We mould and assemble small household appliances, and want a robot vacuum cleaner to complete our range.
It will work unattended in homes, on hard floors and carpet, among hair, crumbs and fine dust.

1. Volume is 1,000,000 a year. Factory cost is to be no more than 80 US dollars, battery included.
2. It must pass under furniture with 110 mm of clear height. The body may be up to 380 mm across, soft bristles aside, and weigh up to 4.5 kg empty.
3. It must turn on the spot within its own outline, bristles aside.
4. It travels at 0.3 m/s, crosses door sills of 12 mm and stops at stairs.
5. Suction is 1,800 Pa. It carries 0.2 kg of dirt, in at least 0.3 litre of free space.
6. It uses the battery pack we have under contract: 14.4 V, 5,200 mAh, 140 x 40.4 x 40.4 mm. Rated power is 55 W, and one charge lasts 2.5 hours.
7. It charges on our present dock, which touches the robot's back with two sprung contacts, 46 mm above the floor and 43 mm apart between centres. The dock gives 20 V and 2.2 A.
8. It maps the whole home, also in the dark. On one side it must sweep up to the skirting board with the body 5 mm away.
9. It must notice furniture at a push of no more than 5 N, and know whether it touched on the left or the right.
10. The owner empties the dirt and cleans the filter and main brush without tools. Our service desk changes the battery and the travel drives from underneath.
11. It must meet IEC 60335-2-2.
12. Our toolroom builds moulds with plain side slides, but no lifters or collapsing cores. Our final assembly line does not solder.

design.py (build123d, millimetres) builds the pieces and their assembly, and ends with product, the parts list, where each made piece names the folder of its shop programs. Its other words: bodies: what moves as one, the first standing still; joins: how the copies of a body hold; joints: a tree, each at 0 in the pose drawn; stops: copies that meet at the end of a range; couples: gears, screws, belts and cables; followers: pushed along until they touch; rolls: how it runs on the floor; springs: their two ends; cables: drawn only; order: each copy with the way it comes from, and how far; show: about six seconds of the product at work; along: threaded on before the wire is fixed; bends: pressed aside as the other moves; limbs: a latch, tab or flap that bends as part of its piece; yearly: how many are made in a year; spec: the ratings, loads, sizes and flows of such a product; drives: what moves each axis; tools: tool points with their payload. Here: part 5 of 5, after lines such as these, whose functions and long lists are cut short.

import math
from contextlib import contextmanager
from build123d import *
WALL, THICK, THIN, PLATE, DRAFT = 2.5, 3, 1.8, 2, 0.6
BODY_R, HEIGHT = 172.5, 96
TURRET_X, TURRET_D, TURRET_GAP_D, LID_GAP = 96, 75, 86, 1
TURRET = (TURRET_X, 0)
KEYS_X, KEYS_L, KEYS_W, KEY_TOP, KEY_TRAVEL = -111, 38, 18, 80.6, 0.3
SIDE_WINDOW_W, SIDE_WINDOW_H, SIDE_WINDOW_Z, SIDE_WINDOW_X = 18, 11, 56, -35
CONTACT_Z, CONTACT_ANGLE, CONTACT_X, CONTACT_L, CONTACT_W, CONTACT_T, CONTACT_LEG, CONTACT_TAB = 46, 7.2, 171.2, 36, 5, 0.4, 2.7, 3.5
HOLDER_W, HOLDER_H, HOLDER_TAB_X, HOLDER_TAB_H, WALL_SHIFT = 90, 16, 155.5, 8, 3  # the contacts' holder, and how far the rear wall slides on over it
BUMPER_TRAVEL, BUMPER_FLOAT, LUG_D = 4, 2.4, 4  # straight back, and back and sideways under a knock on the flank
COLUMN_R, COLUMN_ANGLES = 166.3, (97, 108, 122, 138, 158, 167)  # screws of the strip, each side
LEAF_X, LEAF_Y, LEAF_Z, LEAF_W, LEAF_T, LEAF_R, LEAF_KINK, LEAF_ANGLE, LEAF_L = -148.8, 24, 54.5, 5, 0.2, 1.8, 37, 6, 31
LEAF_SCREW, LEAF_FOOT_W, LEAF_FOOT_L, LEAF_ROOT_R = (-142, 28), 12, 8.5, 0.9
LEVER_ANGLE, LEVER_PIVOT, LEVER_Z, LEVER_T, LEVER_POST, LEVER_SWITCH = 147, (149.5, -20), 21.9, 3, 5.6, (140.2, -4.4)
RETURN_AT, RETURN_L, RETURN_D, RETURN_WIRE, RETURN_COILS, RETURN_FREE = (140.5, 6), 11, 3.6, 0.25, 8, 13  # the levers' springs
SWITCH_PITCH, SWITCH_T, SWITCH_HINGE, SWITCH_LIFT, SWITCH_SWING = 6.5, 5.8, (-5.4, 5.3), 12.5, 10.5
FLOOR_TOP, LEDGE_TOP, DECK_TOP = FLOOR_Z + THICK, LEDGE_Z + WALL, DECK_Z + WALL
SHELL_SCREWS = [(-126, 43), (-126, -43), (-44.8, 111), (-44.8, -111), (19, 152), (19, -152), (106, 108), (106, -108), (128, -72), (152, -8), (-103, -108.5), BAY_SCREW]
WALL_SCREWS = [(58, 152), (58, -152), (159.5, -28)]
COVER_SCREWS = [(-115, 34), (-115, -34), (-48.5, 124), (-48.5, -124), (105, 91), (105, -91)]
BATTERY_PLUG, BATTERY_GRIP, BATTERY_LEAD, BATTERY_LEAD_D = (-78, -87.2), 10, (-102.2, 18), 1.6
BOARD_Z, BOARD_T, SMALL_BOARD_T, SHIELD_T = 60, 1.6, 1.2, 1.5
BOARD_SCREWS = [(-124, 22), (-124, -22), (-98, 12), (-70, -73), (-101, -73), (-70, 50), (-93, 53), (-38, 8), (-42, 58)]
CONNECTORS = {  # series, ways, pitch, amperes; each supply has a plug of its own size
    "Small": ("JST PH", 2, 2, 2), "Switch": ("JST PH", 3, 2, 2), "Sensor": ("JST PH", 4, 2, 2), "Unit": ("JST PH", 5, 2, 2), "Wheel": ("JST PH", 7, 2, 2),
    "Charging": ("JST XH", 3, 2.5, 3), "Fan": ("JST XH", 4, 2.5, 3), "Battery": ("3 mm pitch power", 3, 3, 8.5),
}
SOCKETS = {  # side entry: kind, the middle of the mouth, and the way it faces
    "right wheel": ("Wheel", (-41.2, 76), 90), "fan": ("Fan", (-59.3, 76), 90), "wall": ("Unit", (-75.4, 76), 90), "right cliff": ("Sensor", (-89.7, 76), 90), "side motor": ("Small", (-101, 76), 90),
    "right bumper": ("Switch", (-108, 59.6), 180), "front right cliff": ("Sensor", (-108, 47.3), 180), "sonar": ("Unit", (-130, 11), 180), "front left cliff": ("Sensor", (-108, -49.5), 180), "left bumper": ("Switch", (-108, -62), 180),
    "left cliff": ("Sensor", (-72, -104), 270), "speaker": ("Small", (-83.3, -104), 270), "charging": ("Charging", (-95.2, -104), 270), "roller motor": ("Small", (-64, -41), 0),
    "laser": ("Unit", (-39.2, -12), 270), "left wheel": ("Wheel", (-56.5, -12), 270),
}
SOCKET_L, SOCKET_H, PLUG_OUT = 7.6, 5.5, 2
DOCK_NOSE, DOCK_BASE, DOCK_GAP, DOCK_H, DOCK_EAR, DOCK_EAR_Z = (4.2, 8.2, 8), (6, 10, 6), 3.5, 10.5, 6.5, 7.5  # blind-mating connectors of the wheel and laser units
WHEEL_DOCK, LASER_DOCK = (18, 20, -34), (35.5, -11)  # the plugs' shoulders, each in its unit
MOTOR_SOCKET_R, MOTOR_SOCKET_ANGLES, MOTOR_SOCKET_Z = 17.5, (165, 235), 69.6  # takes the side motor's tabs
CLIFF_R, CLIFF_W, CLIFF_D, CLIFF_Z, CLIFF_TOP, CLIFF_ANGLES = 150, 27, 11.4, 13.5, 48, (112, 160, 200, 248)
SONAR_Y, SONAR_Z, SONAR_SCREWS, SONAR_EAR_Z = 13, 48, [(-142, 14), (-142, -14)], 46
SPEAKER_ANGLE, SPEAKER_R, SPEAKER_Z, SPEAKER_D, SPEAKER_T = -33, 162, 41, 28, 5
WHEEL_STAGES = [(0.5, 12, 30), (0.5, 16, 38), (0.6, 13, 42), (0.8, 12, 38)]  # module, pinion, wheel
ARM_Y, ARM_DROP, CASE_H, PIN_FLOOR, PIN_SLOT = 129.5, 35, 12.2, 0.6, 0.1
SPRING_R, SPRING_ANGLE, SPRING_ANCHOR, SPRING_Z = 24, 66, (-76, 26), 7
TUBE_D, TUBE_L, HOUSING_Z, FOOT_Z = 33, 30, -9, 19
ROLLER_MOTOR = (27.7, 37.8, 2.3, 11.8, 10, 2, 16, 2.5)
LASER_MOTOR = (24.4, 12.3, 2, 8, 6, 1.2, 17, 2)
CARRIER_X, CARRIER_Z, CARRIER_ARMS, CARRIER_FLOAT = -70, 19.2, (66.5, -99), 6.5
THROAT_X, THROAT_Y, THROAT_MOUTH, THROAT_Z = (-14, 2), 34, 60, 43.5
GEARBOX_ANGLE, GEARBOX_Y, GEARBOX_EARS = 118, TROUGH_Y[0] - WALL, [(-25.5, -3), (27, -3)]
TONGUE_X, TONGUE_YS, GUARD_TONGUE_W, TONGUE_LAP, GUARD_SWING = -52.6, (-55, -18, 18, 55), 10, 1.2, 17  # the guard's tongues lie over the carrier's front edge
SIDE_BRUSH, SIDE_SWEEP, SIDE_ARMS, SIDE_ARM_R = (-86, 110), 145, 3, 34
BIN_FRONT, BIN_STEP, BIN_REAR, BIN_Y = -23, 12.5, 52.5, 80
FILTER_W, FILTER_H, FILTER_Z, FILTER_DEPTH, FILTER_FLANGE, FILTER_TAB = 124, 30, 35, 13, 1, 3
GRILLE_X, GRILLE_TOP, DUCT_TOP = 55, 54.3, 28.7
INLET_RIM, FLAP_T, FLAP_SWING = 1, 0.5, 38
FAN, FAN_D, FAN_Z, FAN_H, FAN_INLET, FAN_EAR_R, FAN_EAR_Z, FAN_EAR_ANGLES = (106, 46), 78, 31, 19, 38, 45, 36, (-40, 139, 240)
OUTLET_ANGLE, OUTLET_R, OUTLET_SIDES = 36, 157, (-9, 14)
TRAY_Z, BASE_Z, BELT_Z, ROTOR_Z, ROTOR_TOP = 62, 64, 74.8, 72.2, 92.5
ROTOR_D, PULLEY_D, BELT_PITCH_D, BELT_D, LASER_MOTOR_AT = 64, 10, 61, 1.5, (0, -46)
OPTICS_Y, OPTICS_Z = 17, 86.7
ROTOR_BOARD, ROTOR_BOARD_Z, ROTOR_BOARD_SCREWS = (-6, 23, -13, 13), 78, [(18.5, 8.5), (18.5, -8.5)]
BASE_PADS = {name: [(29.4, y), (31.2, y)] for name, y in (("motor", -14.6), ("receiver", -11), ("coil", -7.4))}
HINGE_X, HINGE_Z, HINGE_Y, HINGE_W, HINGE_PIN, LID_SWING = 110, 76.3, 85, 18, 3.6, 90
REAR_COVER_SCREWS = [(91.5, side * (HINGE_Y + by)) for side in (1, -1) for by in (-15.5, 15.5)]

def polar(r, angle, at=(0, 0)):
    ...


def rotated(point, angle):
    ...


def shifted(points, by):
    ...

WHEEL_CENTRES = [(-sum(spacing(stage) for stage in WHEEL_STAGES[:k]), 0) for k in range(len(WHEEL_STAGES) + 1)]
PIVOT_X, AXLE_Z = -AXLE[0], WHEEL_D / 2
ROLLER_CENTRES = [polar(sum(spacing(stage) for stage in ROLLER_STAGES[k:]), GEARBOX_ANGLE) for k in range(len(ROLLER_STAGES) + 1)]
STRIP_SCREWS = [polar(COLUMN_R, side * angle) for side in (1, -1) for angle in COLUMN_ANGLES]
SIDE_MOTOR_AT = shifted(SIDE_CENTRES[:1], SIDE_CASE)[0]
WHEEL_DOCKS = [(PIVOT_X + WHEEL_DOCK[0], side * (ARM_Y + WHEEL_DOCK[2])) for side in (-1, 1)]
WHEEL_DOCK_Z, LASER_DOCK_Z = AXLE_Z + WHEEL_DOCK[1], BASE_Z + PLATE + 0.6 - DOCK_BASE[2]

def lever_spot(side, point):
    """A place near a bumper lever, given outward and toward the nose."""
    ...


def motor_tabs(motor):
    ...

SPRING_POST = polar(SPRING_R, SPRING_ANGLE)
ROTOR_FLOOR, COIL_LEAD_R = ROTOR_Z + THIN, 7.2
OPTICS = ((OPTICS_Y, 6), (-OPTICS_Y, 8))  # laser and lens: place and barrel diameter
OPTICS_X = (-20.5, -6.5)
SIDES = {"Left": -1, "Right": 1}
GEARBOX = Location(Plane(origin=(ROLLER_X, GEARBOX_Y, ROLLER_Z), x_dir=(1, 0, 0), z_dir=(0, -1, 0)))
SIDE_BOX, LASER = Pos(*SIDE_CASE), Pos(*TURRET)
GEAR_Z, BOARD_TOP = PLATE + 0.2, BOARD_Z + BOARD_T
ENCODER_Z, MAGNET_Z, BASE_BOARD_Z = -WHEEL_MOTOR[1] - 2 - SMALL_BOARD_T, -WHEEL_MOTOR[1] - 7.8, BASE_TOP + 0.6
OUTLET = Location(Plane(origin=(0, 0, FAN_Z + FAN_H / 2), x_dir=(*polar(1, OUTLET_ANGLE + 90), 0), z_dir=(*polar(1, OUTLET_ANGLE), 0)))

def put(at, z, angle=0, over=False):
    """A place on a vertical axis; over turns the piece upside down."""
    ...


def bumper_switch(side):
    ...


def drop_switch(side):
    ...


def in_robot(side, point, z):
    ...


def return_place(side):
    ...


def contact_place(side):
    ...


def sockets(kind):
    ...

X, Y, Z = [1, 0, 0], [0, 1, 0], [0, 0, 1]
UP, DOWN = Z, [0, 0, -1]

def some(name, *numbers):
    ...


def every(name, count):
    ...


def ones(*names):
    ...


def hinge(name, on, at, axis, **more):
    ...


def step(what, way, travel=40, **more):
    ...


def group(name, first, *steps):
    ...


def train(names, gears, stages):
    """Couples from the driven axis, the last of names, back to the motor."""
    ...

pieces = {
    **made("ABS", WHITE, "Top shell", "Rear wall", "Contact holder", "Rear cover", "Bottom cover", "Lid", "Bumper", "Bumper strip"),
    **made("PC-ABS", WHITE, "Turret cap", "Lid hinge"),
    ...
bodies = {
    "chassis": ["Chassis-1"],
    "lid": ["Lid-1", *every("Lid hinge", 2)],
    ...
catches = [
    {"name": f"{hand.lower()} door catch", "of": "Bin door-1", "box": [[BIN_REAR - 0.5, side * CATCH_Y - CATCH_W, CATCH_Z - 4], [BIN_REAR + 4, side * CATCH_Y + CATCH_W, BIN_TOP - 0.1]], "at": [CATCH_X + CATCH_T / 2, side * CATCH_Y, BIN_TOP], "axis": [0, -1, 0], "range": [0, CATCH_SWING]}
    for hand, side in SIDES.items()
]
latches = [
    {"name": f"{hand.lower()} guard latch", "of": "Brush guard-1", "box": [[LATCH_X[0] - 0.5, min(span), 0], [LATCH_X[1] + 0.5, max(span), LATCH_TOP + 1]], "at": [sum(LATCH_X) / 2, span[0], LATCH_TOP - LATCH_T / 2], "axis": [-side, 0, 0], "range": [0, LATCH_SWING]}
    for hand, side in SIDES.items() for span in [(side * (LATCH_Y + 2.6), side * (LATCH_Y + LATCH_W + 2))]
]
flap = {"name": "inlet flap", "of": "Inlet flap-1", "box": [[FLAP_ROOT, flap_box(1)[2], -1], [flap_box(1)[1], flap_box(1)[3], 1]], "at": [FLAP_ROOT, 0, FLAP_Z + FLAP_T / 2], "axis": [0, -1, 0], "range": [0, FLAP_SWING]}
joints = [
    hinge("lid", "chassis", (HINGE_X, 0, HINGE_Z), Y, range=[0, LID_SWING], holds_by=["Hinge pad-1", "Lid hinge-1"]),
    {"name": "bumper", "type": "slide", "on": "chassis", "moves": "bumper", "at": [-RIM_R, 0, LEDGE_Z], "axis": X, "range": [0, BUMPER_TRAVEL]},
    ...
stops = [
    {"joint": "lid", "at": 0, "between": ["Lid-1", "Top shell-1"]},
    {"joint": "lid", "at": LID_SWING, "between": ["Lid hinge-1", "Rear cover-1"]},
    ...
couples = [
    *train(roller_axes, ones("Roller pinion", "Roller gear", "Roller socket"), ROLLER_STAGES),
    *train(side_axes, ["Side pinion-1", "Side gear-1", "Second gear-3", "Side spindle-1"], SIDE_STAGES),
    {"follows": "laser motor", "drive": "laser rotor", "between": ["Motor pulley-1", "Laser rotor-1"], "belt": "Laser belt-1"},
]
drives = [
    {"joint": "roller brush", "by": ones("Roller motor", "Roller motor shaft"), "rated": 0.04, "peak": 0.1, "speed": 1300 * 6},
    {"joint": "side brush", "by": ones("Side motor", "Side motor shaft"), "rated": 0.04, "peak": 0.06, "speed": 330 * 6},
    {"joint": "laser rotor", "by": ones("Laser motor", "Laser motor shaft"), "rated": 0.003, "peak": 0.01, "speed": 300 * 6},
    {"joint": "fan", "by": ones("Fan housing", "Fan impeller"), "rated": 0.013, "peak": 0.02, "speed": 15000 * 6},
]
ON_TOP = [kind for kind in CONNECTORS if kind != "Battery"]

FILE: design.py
joins = [
    *[["Lid-1", copy, "weld"] for copy in every("Lid hinge", 2)],
    *[["Bumper-1", copy, "glue"] for copy in ones("Nose window", "Side window")],
    *[[copy, "Top shell-1", "glue"] for copy in every("Hinge pad", 2)],
    *[[copy, "Contact holder-1", "stake"] for copy in every("Charging contact", 2)],
    ["Battery grommet-1", "Battery cap-1", "glue"],
    *[[f"Cliff body-{k}", f"Cliff {part}-{k}", how] for k in range(1, 5) for part, how in (("cover", "weld"), ("board", "glue"))],
    *[[f"Cliff {part}-{k}", f"Cliff board-{k}", "solder"] for k in range(1, 5) for part in ("emitter", "receiver")],
    *[[copy, "Chassis-1", "glue"] for copy in ["Speaker-1", *every("Bay pad", 6)]],
    *[[copy, "Main board-1", "solder"] for copy in ["Earth finger-1", *every("Key switch", 2)]],
    *[[f"Key-{k}", f"Key plunger-{k}", "press"] for k in (1, 2)],
    *[[copy, "Base board-1", "solder"] for copy in ones("Ring sensor", "Laser dock plug")],
    # A plug is held by its contacts and the friction lock of its socket, and pulls out by hand
    *[join for name in CONNECTORS for k in range(1, len(sockets(name)) + 1) for join in ([f"{name} socket-{k}", "Main board-1", "solder"], [f"{name} plug-{k}", f"{name} socket-{k}", "press"])],
    *[[copy, "Caster hood-1", "press"] for copy in ones("Caster stem", "Caster pin")],
    ["Stem clip-1", "Caster stem-1", "snap"],
    *[[copy, "Roller gear case-1", "press"] for copy in ones("Roller gear pin", "Roller outer ring")],
    ["Roller socket-1", "Roller inner ring-1", "press"],
    *[[copy, "Roller core-1", "press"] for copy in ones("Roller drive end", "Roller idle end")],
    ["Roller blades-1", "Roller core-1", "overmould"],
    *[[copy, "Roller blades-1", "glue"] for copy in every("Bristle row", 2)],
    *[[f"{name} pinion-1", f"{name} motor shaft-1", "press"] for name in ("Roller", "Side")],
    ["Brush guard-1", "Brush carrier-1", "snap"],
    *[[copy, "Brush guard-1", "glue"] for copy in ["Guard lip-1", *every("Guard wire", 2)]],
    ["Throat boot-1", "Brush carrier-1", "glue"],
    *[[copy, "Side gear case-1", "press"] for copy in every("Side gear pin", 2)],
    *[["Side brush-1", copy, "overmould"] for copy in every("Side tuft", SIDE_ARMS)],
    *[[copy, "Bin-1", "press"] for copy in ["Filter seal-1", *every("Door pin", 2)]],
    *[[copy, "Filter frame-1", "glue"] for copy in ones("Filter pleats", "Filter mesh", "Filter seal")],
    ["Door seal-1", "Bin door-1", "glue"],
    ["Magnet cap-1", "Bin-1", "weld"],
    ["Inlet flap-1", "Bin-1", "glue"],
    ["Exhaust boot-1", "Fan housing-1", "press"],
    ["Fan duct-1", "Chassis-1", "weld"],
    *[[copy, "Fan duct-1", "glue"] for copy in ones("Inlet seal", "Filter gasket")],
    *[[copy, "Laser base-1", "glue"] for copy in ones("Bearing outer ring", "Fixed coil", "Data receiver")],
    *[[copy, "Laser rotor-1", "glue"] for copy in ones("Bearing inner ring", "Turning coil", "Laser module", "Line camera")],
    ["Motor pulley-1", "Laser motor shaft-1", "press"],
]
followers, springs, wheel_units = [], [], []
for k, (hand, side) in enumerate(SIDES.items(), 1):
    name, out, inward = hand.lower(), [0, side, 0], [0, -side, 0]
    arm, housing, cover = ones(f"{hand} arm", f"{hand} housing", f"{hand} gear cover")
    motor, shaft, hub, magnet, pinion_copy, axle, wheel, tyre = (f"{piece}-{k}" for piece in ("Wheel motor", "Wheel motor shaft", "Encoder hub", "Encoder magnet", "Wheel pinion", "Axle", "Wheel", "Tyre"))
    gears = [pinion_copy, *(f"{piece} gear-{k}" for piece in ("First", "Second", "Third", "Axle"))]
    axes = [f"{name} {axis}" for axis in ("wheel motor", "first gear", "second gear", "third gear", "wheel")]
    pins, case_screws, unit_screws = (some(piece, 3 * k - 2, 3 * k - 1, 3 * k) for piece in ("Gear pin", "Case screw", "Unit screw"))
    motor_fixing = some("Wheel motor screw", 2 * k - 1, 2 * k)
    bodies |= {
        f"{name} arm": [arm, cover, motor, f"Encoder board-{k}", f"Inner bush-{k}", f"Outer bush-{k}", *pins, *case_screws, *motor_fixing],
        axes[0]: [shaft, hub, magnet, pinion_copy],
        **{axis: [gear] for axis, gear in zip(axes[1:4], gears[1:4])},
        axes[4]: [gears[4], axle, wheel, tyre],
        f"{name} drop switch": [f"Drop switch blade-{k}"],
        f"{name} bumper lever": [f"Bumper lever-{k}"],
        f"{name} bumper switch": [f"Bumper switch blade-{k}"],
    }
    joints += [
        hinge(f"{name} arm", "chassis", in_robot(side, (0, 0), HOUSING_Z), [0, -1, 0], range=[0, ARM_DROP], holds_by="load", lifted=True),
        *[hinge(axis, f"{name} arm", in_robot(side, at, PLATE), Y) for axis, at in zip(axes, WHEEL_CENTRES)],
        hinge(f"{name} bumper lever", "chassis", (*lever_spot(side, LEVER_PIVOT), LEVER_Z), [0, 0, side], range=[0, 11]),
    ]
    for switch, place in ((f"{name} drop switch", drop_switch(side)), (f"{name} bumper switch", bumper_switch(side))):
        joints += [hinge(switch, "chassis", (place * Pos(*SWITCH_HINGE, SWITCH_T / 2)).position, list(-Plane(place).z_dir), range=[0, SWITCH_SWING])]
    stops += [{"joint": f"{name} arm", "at": end, "between": [arm, housing]} for end in (0, ARM_DROP)]
    couples += train(axes, gears, WHEEL_STAGES)
    drives += [{"joint": axes[4], "by": [motor, shaft], "rated": 0.25, "peak": 0.6, "speed": 82 * 6}]
    followers += [
        {"joint": f"{name} bumper lever", "between": [f"Bumper lever-{k}", "Bumper-1"], "toward": -1},
        {"joint": f"{name} bumper switch", "between": [f"Bumper switch blade-{k}", f"Bumper lever-{k}"], "toward": -1},
        {"joint": f"{name} drop switch", "between": [f"Drop switch blade-{k}", arm], "toward": -1},
    ]
    column = polar(COLUMN_R, side * COLUMN_ANGLES[-2])
    springs += [
        {"copy": f"Arm spring-{k}", "from": ["chassis", in_robot(side, SPRING_ANCHOR, SPRING_Z)], "to": [f"{name} arm", in_robot(side, (SPRING_POST[0] - 2, SPRING_POST[1]), SPRING_Z)]},
        {"copy": f"Lever spring-{k}", "from": ["chassis", tuple(return_place(side).position)], "to": [f"{name} bumper lever", tuple((return_place(side) * Pos(0, 0, RETURN_L)).position)]},
        {"copy": f"Bumper spring-{k}", "from": ["chassis", [LEAF_X, side * LEAF_SCREW[1], LEAF_Z]], "to": ["bumper", [column[0] + 2.5, column[1], LEAF_Z]]},
    ]
    joins += [[copy, arm, "press"] for copy in (f"Inner bush-{k}", *pins)]
    joins += [[f"Outer bush-{k}", cover, "press"], [magnet, hub, "glue"], [pinion_copy, shaft, "press"], [hub, shaft, "press"], [gears[4], axle, "press"], [wheel, axle, "press"], [tyre, wheel, "overmould"]]
    joins += [[f"Encoder board-{k}", motor, "solder"]]
    wheel_units += [
        group(f"{name} motor", [motor, shaft], step(pinion_copy, out, 15)),
        group(f"{name} gear cover", cover, step(f"Outer bush-{k}", inward, 10)),
        group(f"{name} wheel", wheel, step(tyre, out), step(axle, out)),
        group(
            f"{name} wheel unit", housing,
            step(arm, out, 60, turn={"at": in_robot(side, (0, 0), 0), "axis": [0, -1, 0], "angle": ARM_DROP}), step([f"Drop switch-{k}", f"Drop switch blade-{k}"], out, 20), step(f"Drop switch screw-{k}", out, 20),
            step([f"Inner bush-{k}", *pins], out, 20), step(f"Stop washer-{k}", out, 20), step(f"Stop screw-{k}", out, 20),
            step(f"@{name} motor", inward, 60), step(motor_fixing, out, 20), step(f"@{name} wheel", inward, 60),
            step([gears[1], gears[3]], out, 20), step(gears[2], out, 20), step(gears[4], out, 20), step(f"@{name} gear cover", out, 20), step(case_screws, out, 20),
            step(f"Encoder board-{k}", inward, 20), step([hub, magnet], inward, 20), step(f"Arm spring-{k}", out, 20),
            step(f"Wheel dock plug-{k}", inward, 20), step(f"Dock plug screw-{k}", inward, 20),
        ),
    ]

LEFT, RIGHT, FORWARD = [0, -1, 0], Y, [-1, 0, 0]
order = [
    *wheel_units,
    *[group(f"cliff board {k}", f"Cliff board-{k}", step([f"Cliff emitter-{k}", f"Cliff receiver-{k}"], DOWN, 10)) for k in range(1, 5)],
    *[group(f"cliff sensor {k}", f"Cliff cover-{k}", step(f"Cliff body-{k}", UP), step(f"@cliff board {k}", UP, 30)) for k in range(1, 5)],
    group("caster", "Caster hood-1", step("Caster stem-1", UP, 20), step("Caster washer-1", UP, 20), step("Caster roller-1", DOWN, 25), step("Caster pin-1", LEFT)),
    group("roller motor", ones("Roller motor", "Roller motor shaft")),
    group(
        "brush carrier", "Roller gear case-1", step(ones("Roller outer ring", "Roller inner ring"), LEFT, 20), step("Roller gear pin-1", LEFT, 20), step("@roller motor", RIGHT, 30), step(every("Roller motor screw", 2), LEFT, 20),
        step(ones("Roller pinion", "Roller socket"), LEFT, 20), step("Roller gear-1", LEFT, 20), step("Roller gear cover-1", LEFT, 20), step(every("Roller case screw", 3), LEFT, 20),
        step("Brush carrier-1", RIGHT, 120), step(every("Gearbox screw", 2), LEFT, 20), step("Throat boot-1", UP, 20),
    ),
    group("side motor", "Side gear cover-1", step(ones("Side motor", "Side motor shaft"), UP, 20), step(every("Side motor screw", 2), DOWN, 20), step("Side pinion-1", DOWN, 20)),
    group("side gearbox", "Side gear case-1", step([*every("Side gear pin", 2), "Side spindle-1"], UP), step("Second gear-3", UP, 25), step("Side gear-1", UP, 25), step("@side motor", UP, 25)),
    group("main board", "Main board-1", step([*every("Key switch", 2), *every("Key plunger", 2)], UP, 10), step([copy for name in ON_TOP for copy in every(f"{name} socket", len(sockets(name)))], UP, 10), step(ones("Battery socket", "Earth finger"), DOWN, 10)),
    group("base board", "Base board-1", step("Ring sensor-1", UP, 10), step("Laser dock plug-1", DOWN, 10)),
    group("laser rotor", "Laser rotor-1", step("Turning coil-1", DOWN, 15), step(ones("Rotor board", "Laser module", "Line camera"), UP, 20), step(every("Rotor board screw", 2), UP, 20)),
    group(
        "laser unit", "Laser base-1", step(ones("Bearing outer ring", "Bearing inner ring"), UP, 15), step(ones("Fixed coil", "Data receiver"), UP, 15), step("@base board", UP, 20), step(every("Base board screw", 2), UP, 15),
        step(ones("Laser motor", "Laser motor shaft"), DOWN, 20), step(every("Laser motor screw", 2), UP, 15), step("Motor pulley-1", UP, 15), step("@laser rotor", UP, 20),
        {"put": ["Laser belt-1"], "in_place": "wound"}, step("Rotor cover-1", UP, 25), step(every("Rotor screw", 3), UP, 15),  # the belt is stretched over the two pulleys
    ),
    group("filter", "Filter frame-1", step("Filter pleats-1", X, 15), step("Filter seal-1", FORWARD, 20), step("Filter mesh-1", FORWARD, 10)),
    group("bin door", "Bin door-1", step("Door seal-1", DOWN, 20)),
    group("bin", "Bin-1", step(ones("Bin magnet", "Inlet flap"), UP, 20), step("Magnet cap-1", UP, 20), step("@bin door", UP, 20), step("Door pin-1", RIGHT, 20), step("Door pin-2", LEFT, 20), step("@filter", X, 25)),
    # The lid comes with its hinges welded on, and stands open while the rear cover is screwed down
    group(
        "top", "Top shell-1", step("@laser unit", UP), step(every("Base screw", 4), UP), step("Turret cap-1", UP), step(every("Cap screw", 4), UP, 20),
        step("@bin", UP, 80), step(every("Hinge pad", 2), UP, 10), step(every("Lid hinge", 2), UP), step("Rear cover-1", UP, 25), step(every("Rear cover screw", len(REAR_COVER_SCREWS)), UP, 25),
        step("Lid-1", UP),
    ),
    group("contacts", "Contact holder-1", step(every("Charging contact", 2), X, 15)),
    group("fan", [*ones("Fan housing", "Fan driver", "Fan impeller"), *every("Fan mount", 3)], step("Exhaust boot-1", list(Plane(OUTLET).z_dir), 15)),
    group("guard", "Brush guard-1", step(every("Guard wire", 2), DOWN, 10), step("Guard lip-1", DOWN, 10)),
    group("bumper", "Bumper-1", step("Nose window-1", X, 10), step("Side window-1", LEFT, 10)),
    group("battery", "Battery case-1", *[step(copy, LEFT, 140) for copy in [*every("Cell", 8), *ones("Battery protection", "Battery cap")]], step("Battery grommet-1", UP, 10), step(every("Pull tab", 2), DOWN, 5)),  # the pack is bought whole, with its lead
    # The blades are moulded on the core, and the side brush round its tufts
    group("roller", "Roller core-1", step("Roller blades-1", LEFT, 170), step("Bristle row-1", UP), step("Bristle row-2", DOWN), step("Roller drive end-1", LEFT, 15), step("Roller idle end-1", RIGHT, 15), step("Roller cap-1", RIGHT, 15)),
    group("side brush", every("Side tuft", SIDE_ARMS), step("Side brush-1", UP)),
    {"put": ["Chassis-1"]},
    step("Fan duct-1", UP, 70), step("Filter gasket-1", FORWARD, 10), step("Inlet seal-1", UP, 60), step("@fan", UP, 60), step(every("Fan washer", 3), UP, 60), step(every("Fan screw", 3), UP, 60),
    step("@caster", DOWN, 50), step("Stem clip-1", FORWARD, 8),
    *[step(f"@cliff sensor {k}", UP, 60) for k in range(1, 5)],
    step([*every("Bumper switch", 2), *every("Bumper switch blade", 2)], UP, 60), step(every("Bumper switch screw", 2), UP, 60), step(every("Bumper lever", 2), UP, 60), step(every("Lever spring", 2), UP, 60), step(every("Lever washer", 2), UP, 60), step(every("Lever screw", 2), UP, 60),
    step([*ones("Ultrasonic sensor", "Wall sensor", "Speaker", "Shield"), *every("Bumper spring", 2)], UP, 60),
    step([*every("Sonar screw", 2), *every("Leaf screw", 2), *every("Shield screw", 2), "Wall sensor screw-1"], UP),
    step("@contacts", UP, 40), step([*every("Dock socket", 3), "Motor socket-1"], UP, 30), step([*every("Dock screw", 6), *every("Motor socket screw", 2)], UP, 30),
    step("@left wheel unit", DOWN, 70), step("@right wheel unit", DOWN, 70), step(every("Unit screw", 6), DOWN),
    step("@side gearbox", DOWN, 70), step(every("Side unit screw", 3), DOWN),
    step("@brush carrier", DOWN, 70), step(every("Carrier retainer", 2), DOWN, 20), step(every("Retainer screw", 2), DOWN, 20),
    step("@main board", UP, 30), step(every("Board screw", len(BOARD_SCREWS)), UP, 20), step(every("Key", 2), UP, 15),
    *[step(f"{name} plug-{k}", list(Plane(place).x_dir), 6) for name in ON_TOP for k, place in enumerate(sockets(name), 1)],
    step("@top", UP, 80), step(every("Shell screw", len(SHELL_SCREWS)), DOWN, 60),
    {"put": ["Rear wall-1"], "path": [[WALL_SHIFT, 0, 0], [0, 0, 90]]}, step(every("Wall screw", len(WALL_SCREWS)), DOWN, 60),
    step("@bumper", FORWARD, 180), step("Bumper strip-1", DOWN, 20), step(every("Strip screw", len(STRIP_SCREWS)), DOWN, 20),
    {"put": every("Bay pad", 2), "path": [[-5, 0, 0], [0, 0, -50]]}, {"put": some("Bay pad", 3, 4), "path": [[0, -5, 0], [0, 0, -50]]}, step(some("Bay pad", 5, 6), DOWN, 50),
    step("Battery plug-1", DOWN, 50), step("@battery", DOWN, 50),
    step("Bottom cover-1", DOWN, 30), step(every("Cover screw", len(COVER_SCREWS)), DOWN, 20),
    {"put": ["@roller"], "path": [[0, 5.4, 0], [0, 0, -50]]}, {"put": ["@guard"], "turn": {"at": [TONGUE_X, 0, FLOOR_TOP], "axis": Y, "angle": GUARD_SWING}, "path": [[1.5, 0, -0.5], [0, 0, -30]]},
    step("@side brush", DOWN, 20), step("Side brush screw-1", DOWN, 20),
]


def lead(d, finish, *corners, on="chassis", to="chassis"):
    """A cable along straight runs, with bends of over three diameters; its start is held by one body and the rest by the other."""
    points = [Vector(*corner) for corner in corners]
    ways = [(b - a).normalized() for a, b in zip(points, points[1:])]
    through = [[on, points[0], ways[0]]]
    for corner, before, after in zip(points[1:], ways, ways[1:]):
        reach = 3.2 * d * math.tan(math.radians(before.get_angle(after)) / 2)
        through += [[to, corner - before * reach, before], [to, corner + after * reach, after]]
    return {"d": d, "finish": finish, "through": [[body, list(at), list(way)] for body, at, way in [*through, [to, points[-1], ways[-1]]]]}


def into(name, straight, pin=0):
    """The last run of a lead, into its plug on the main board."""
    _, at, facing = SOCKETS[name]
    return [(*polar(pin, facing + 90, polar(PLUG_OUT + out, facing, at)), PLUG_Z) for out in (straight, 0)]


def pairs(start, name, straight, up, *corners):
    """Two twisted pairs, one over the other, from a sensor's board up and on into their plug."""
    raised = lambda points, by: [(x, y, z + by) for x, y, z in points]
    return [lead(1.4, finish, *[(x + by, y, z) for x, y, z in (start, *raised([up], by))], *raised([*corners, *into(name, straight)], by)) for by, finish in ((-0.72, RED), (0.72, DARK))]


def spot(place, *point):
    return tuple((place * Pos(*point)).position)


def to_base_board(name, k, way):
    """Along under the laser unit at the height way, and up into its board."""
    at = shifted([BASE_PADS[name][k]], TURRET)[0]
    return [(*at, way), (*at, BASE_BOARD_Z)]


def round_the_rim(z):
    """Outside the left wheel's well, from the rear to the nose."""
    return [(*polar(RIM_WAY_R, angle), z) for angle in range(-47, -80, -8)] + [(10, -162, z), (-28, -151, z), (-45, -134.5, z)]


PLUG_Z, HIGH_WAY_Z, RIM_WAY_R, INNER_WAY_Y, OUTER_WAY_Y = BOARD_TOP + 2.7, 69, 167.8, 90.9, 96
DOCK_WAY_Z, DOCK_SIDE = WHEEL_DOCK_Z + DOCK_GAP + DOCK_H - 1.4, DOCK_NOSE[0] / 2 + 1.4
RED, DARK = "red plastic", "black plastic"
OPTICS_LEADS = [((-1, RED), (1, DARK)), ((-3, RED), (-1, DARK), (1, "yellow plastic"), (3, "blue plastic"))]  # the laser's pair; the camera's supply, ground, clock and video
CLIFF_PADS = [(*polar(CLIFF_R, angle), CLIFF_TOP + SMALL_BOARD_T) for angle in CLIFF_ANGLES]
ROLLER_TABS = [spot(GEARBOX * put(ROLLER_CENTRES[0], 0, GEARBOX_ANGLE), x, 0, -ROLLER_MOTOR[1] - 4) for x, _ in motor_tabs(ROLLER_MOTOR)]
SIDE_LEADS = [[(*polar(pin, 290, polar(r, 200, SIDE_MOTOR_AT)), MOTOR_SOCKET_Z + 2.6) for r in (5.6, 15)] for pin in (1, -1)]  # out of the motor's socket, between its ears
LASER_TABS = [spot(LASER * put(LASER_MOTOR_AT, BASE_Z, 90), x, -1.3, -LASER_MOTOR[1] - 3) for x, _ in motor_tabs(LASER_MOTOR)]

# Supply rails
#   PACK  14.4 V, 8 A fuse: from the battery pack (its own protection and thermistor) by the battery lead.
#   VBAT  PACK behind the main switch, which the power key latches and the microcontroller lets go; feeds the four bridges, the fan and the 5 V converter.
#   DOCK  20 V, 2.2 A, 3 A fuse: from the two rear contacts by the charging leads. A BQ24650 charges the pack with 2 A to 16.8 V by itself, also when it is flat or the robot is off.
#   +5V   2 A, step-down from VBAT: laser unit and its motor, ultrasonic and wall sensors, speaker amplifier, and the 1.2 V and 1.5 V converters of the processor.
#   +3V3  2 A, step-down from VBAT: microcontroller, radio, flash, gyroscope, encoders, cliff sensors and switches.
# Drives and sensors
#   Wheel motors: a DRV8870 bridge each (limited to 0.9 A), by the wheel leads and the units' plugs, which also carry each encoder and drop switch to the microcontroller.
#   Roller and side brush motors: a DRV8870 each (limited to 1.7 A and 0.33 A), with current sensing, by their pairs of wires. The roller's are long enough to be unplugged from below, and its motor has a PTC cut-out of its own.
#   Fan: its own driver on the motor's back; VBAT (2.1 A), speed command and tachometer by the fan lead. The quiet mode turns it down.
#   Laser motor: a low-side transistor on the main board, by the laser lead, the unit's plug and the base board. The rotor is fed by the two coils and sends its data by light.
#   Cliff sensors, wall sensor, ultrasonic sensor and bumper switches: inputs of the microcontroller, each by its own lead. The bin's magnet is read on the main board.
#   The mapping processor, its memory and its flash are fed, but their buses are not laid out
#   Stopping: a key, a dropped wheel or a cliff makes the microcontroller short the motors; a reset by its watchdog opens the main switch.
cables = [
    lead(BATTERY_LEAD_D, DARK, *[(x, BATTERY_PLUG[1], z) for x, z in (BATTERY_LEAD, (BATTERY_LEAD[0], 50), (-90.5, 50), (-90.5, 15), (BATTERY_PLUG[0], 15), (BATTERY_PLUG[0], BOARD_Z - SOCKET_L - BATTERY_GRIP))]),
    lead(2.6, DARK, (WHEEL_DOCKS[0][0] - DOCK_SIDE, WHEEL_DOCKS[0][1], DOCK_WAY_Z), (20, WHEEL_DOCKS[0][1], DOCK_WAY_Z), (0, -OUTER_WAY_Y, HIGH_WAY_Z + 1), (-33.6, -OUTER_WAY_Y, HIGH_WAY_Z + 1), (-33.6, -44, HIGH_WAY_Z + 1), *into("left wheel", 5)),
    lead(2.6, DARK, (WHEEL_DOCKS[1][0] - DOCK_SIDE, WHEEL_DOCKS[1][1], DOCK_WAY_Z), (30, WHEEL_DOCKS[1][1], DOCK_WAY_Z), (0, INNER_WAY_Y, DOCK_WAY_Z), *into("right wheel", INNER_WAY_Y - 78)),

    *[lead(1.3, finish, (FAN[0] - 13, FAN[1] + 2 - k, 56.9), (64 - k, FAN[1] + 2 - k, 56.9), (64 - k, 64, 56.9), (64 - k, 80, PLUG_Z), (64 - k, OUTER_WAY_Y - k, PLUG_Z), *into("fan", OUTER_WAY_Y - k - 78, -k * 1.4)) for k, finish in zip((2.1, 0.7, -0.7, -2.1), (RED, DARK, "blue plastic", "yellow plastic"))],
    lead(2.4, DARK, *[(TURRET_X + LASER_DOCK[0], y, LASER_DOCK_Z - DOCK_H - 1.5) for y in (LASER_DOCK[1] - DOCK_NOSE[1] / 2 - 1.4, -30)], (126, -56, 53), (92, -69, 53), (72, -76, HIGH_WAY_Z), (58, -INNER_WAY_Y, HIGH_WAY_Z), (-30.2, -INNER_WAY_Y, HIGH_WAY_Z), (-30.2, -42, HIGH_WAY_Z), *into("laser", 5)),
    lead(1.2, RED, ROLLER_TABS[0], (ROLLER_TABS[0][0], -35, 61.5), (-33, -31, 61), (-33, -16.5, 59.5), (-57.5, -16.5, 59.5), *into("roller motor", 4.5, 1), on="brush carrier"),
    lead(1.2, DARK, ROLLER_TABS[1], (ROLLER_TABS[1][0], -38.5, ROLLER_TABS[1][2]), (ROLLER_TABS[1][0], -38.5, 59.3), (ROLLER_TABS[1][0], -18.5, 59.3), (-55, -18.5, 59.3), *into("roller motor", 7, -1), on="brush carrier"),
    *[lead(1.2, finish, *start, (SOCKETS["side motor"][1][0] - pin, 98, PLUG_Z), *into("side motor", 6, pin)[1:]) for start, pin, finish in zip(SIDE_LEADS, (-1, 1), (RED, DARK))],
    *[lead(1, finish, tab, (TURRET_X + 11, -40 + 2 * k, tab[2]), (TURRET_X + 21, -27 + 2 * k, 60), *to_base_board("motor", 1 - k, 60)) for k, (tab, finish) in enumerate(zip(sorted(LASER_TABS, key=lambda tab: tab[1]), (RED, DARK)))],
    *[lead(0.5, "copper", (TURRET_X + COIL_LEAD_R, k * 0.6 - 0.3, BASE_Z + 1), (TURRET_X + COIL_LEAD_R, k * 0.6 - 0.3, 61 - k), *to_base_board("coil", k, 61 - k)) for k in (0, 1)],
    *[lead(0.6, finish, (TURRET_X, 0.4 - 0.8 * k, BASE_Z - 1), (TURRET_X, 0.4 - 0.8 * k, 59 - k), *to_base_board("receiver", k, 59 - k)) for k, finish in enumerate((RED, DARK))],
    *[lead(0.5, "copper", (TURRET_X + 9.4, k, BASE_Z + 6), (TURRET_X + 9.4, k, ROTOR_BOARD_Z), on="laser rotor", to="laser rotor") for k in (0.3, -0.3)],
    *[lead(0.8, finish, (TURRET_X + OPTICS_X[1], y, OPTICS_Z + k), (TURRET_X + 1, y, OPTICS_Z + k), (TURRET_X + 6 + k, y * 0.6, OPTICS_Z - 2 + k), (TURRET_X + 6 + k, y * 0.6, ROTOR_BOARD_Z + SMALL_BOARD_T), on="laser rotor", to="laser rotor") for (y, _), leads in zip(OPTICS, OPTICS_LEADS) for k, finish in leads],
    *[lead(1.5, finish, tab, (161.5, tab[1], tab[2]), (161.5, -14, tab[2]), (147, -23, tab[2] + 4), (146, -46, way), (*polar(155, -30), way), *round_the_rim(way), (-58, -126, way), *into("charging", 14 - 2 * side, side * 2.5)) for side, way, finish in ((-1, PLUG_Z, RED), (1, PLUG_Z + 2.5, DARK)) for tab in [spot(contact_place(side), side * (CONTACT_TAB - 1 - CONTACT_L / 2), side * 1.5, -CONTACT_LEG)]],
    *[lead(1, finish, (*polar(SPEAKER_R - 3.1, SPEAKER_ANGLE + pin), SPEAKER_Z + 9), (*polar(SPEAKER_R - 3.1, SPEAKER_ANGLE + pin), way), *round_the_rim(way), (-62, -126, way), *into("speaker", 12 - pin, pin)) for way, pin, finish in ((HIGH_WAY_Z + 1.2, 1, RED), (HIGH_WAY_Z, -1, DARK))],
    *pairs(CLIFF_PADS[0], "right cliff", 16.4, (*CLIFF_PADS[0][:2], PLUG_Z), (-59.5, 122, PLUG_Z), (-59.5, 106.5, PLUG_Z), (-70, 97.5, PLUG_Z)),
    *pairs(CLIFF_PADS[1], "front right cliff", 8, (*CLIFF_PADS[1][:2], PLUG_Z)),
    *pairs(CLIFF_PADS[2], "front left cliff", 8, (*CLIFF_PADS[2][:2], PLUG_Z)),
    *pairs(CLIFF_PADS[3], "left cliff", 13, (*CLIFF_PADS[3][:2], 57), (-54, -124, 57), (-76, -124, 57)),
    lead(2, DARK, (SIDE_WINDOW_X - 3, 144, 58), (SIDE_WINDOW_X - 3, 137.5, 58), (-50, 133, 60), (-55, 118, PLUG_Z), (-55, 105.5, PLUG_Z), *into("wall", 11)),
    lead(2, DARK, (-150.5, SOCKETS["sonar"][1][1], SONAR_Z + 9), *into("sonar", 18.5)),
]
for hand, side in SIDES.items():
    # The motor's and the encoder's flat leads hang in a loop from the unit's plug, which opens as the wheel drops
    for by, finish in ((0, DARK), (1.1, "grey plastic")):
        x, y, z = PIVOT_X + WHEEL_DOCK[0], side * (ARM_Y + ENCODER_Z - 1.4 - by), WHEEL_DOCK_Z - DOCK_BASE[2]
        loop = [["chassis", [x + 1.5, y, z], DOWN], ["chassis", [x + 1.5, y, z - 8], DOWN], ["chassis", [x - 2.5, y, z - 12], FORWARD], ["chassis", [x - 6.5, y, z - 8], UP]]
        cables += [{"d": 1, "finish": finish, "through": [*loop, [f"{hand.lower()} arm", [PIVOT_X + 3, y + side * (0.9 + by), AXLE_Z + 15.8 + by], FORWARD]]}]
    for x, pin, finish in ((0, 1, RED), (-5.08, -1, DARK)):  # the switches' two terminals
        bumper_end, drop_end = ([spot(place(side), x, y, SWITCH_T / 2) for y in (-5, -8.7)] for place in (bumper_switch, drop_switch))
        cables += [lead(1, finish, *bumper_end, *into(f"{hand.lower()} bumper", 10, -2 * side * pin))]
        end_x, face_y = PIVOT_X - 5 + pin, side * (ARM_Y + ENCODER_Z + SMALL_BOARD_T)
        cables += [lead(1, finish, (end_x, face_y, 51), (end_x - 3, side * 99, 53), (47 + pin, side * 107, 53.5), (drop_end[1][0], side * 114, drop_end[1][2]), *drop_end[::-1], on=f"{hand.lower()} arm")]

IN_BIN = [(BIN_STEP + BIN_REAR - FILTER_DEPTH) / 2, 0, FILTER_Z]
product = {
    "name": "Robot vacuum cleaner with laser turret",
    "yearly": 1000000,
    "pieces": pieces,
    "bodies": bodies,
    "joins": joins,
    "joints": joints,
    "stops": stops,
    "couples": couples,
    "followers": followers,
    "springs": springs,
    "drives": drives,
    "limbs": [*catches, *latches, flap],
    "bends": [["Throat boot-1", "Bin-1"], ["Filter gasket-1", "Filter frame-1"], ["Door seal-1", "Bin-1"], *[[f"Hinge pad-{k}", f"Lid hinge-{k}"] for k in (1, 2)], *[[tuft, copy] for tuft in every("Side tuft", SIDE_ARMS) for copy in ["Roller blades-1", *every("Bristle row", 2)]]],
    "rolls": {"along": FORWARD, "wheels": [["left wheel", "Tyre-1"], ["right wheel", "Tyre-2"], ["caster roller", "Caster roller-1"]]},
    "tools": [{"on": "Bin-1", "at": IN_BIN, "payload_kg": 0.2}],
    "cables": cables,
    "order": order,
    "show": [
        {"move": {"power key": KEY_TRAVEL}, "seconds": 0.2},
        {"move": {"power key": 0}, "seconds": 0.2},
        {"move": {"roll": 400, "laser rotor": 1080, "side brush": 1080, "roller brush": -2160, "fan": 3600}, "seconds": 2.5, "steady": True},
        {"move": {"bumper": BUMPER_TRAVEL, "brush carrier": CARRIER_FLOAT}, "seconds": 0.3},
        {"move": {"bumper": 0, "brush carrier": 0, "roll": 330}, "seconds": 0.6},
        {"move": {"lid": LID_SWING}, "seconds": 1},
        {"move": {"bin": 70}, "seconds": 1},
    ],
    "spec": {
        "size": [2 * BODY_R, None, HEIGHT], "grams": 3800, "volts": 14.4, "watts": 55, "run_hours": 2.5,
        "flows": [
            {"of": "air", "bar": 0.018, "in": [THROAT_X[1] - 2, 0, 30], "out": IN_BIN, "open": {"inlet flap": FLAP_SWING}, "bore": 12},  # with the dirt
            {"of": "air", "bar": 0.018, "in": [GRILLE_X + 6, 0, FILTER_Z], "out": [*rotated((OUTLET_R - 4, sum(OUTLET_SIDES) / 2), OUTLET_ANGLE), FAN_Z + FAN_H / 2], "bore": 8},
        ],
    },
}
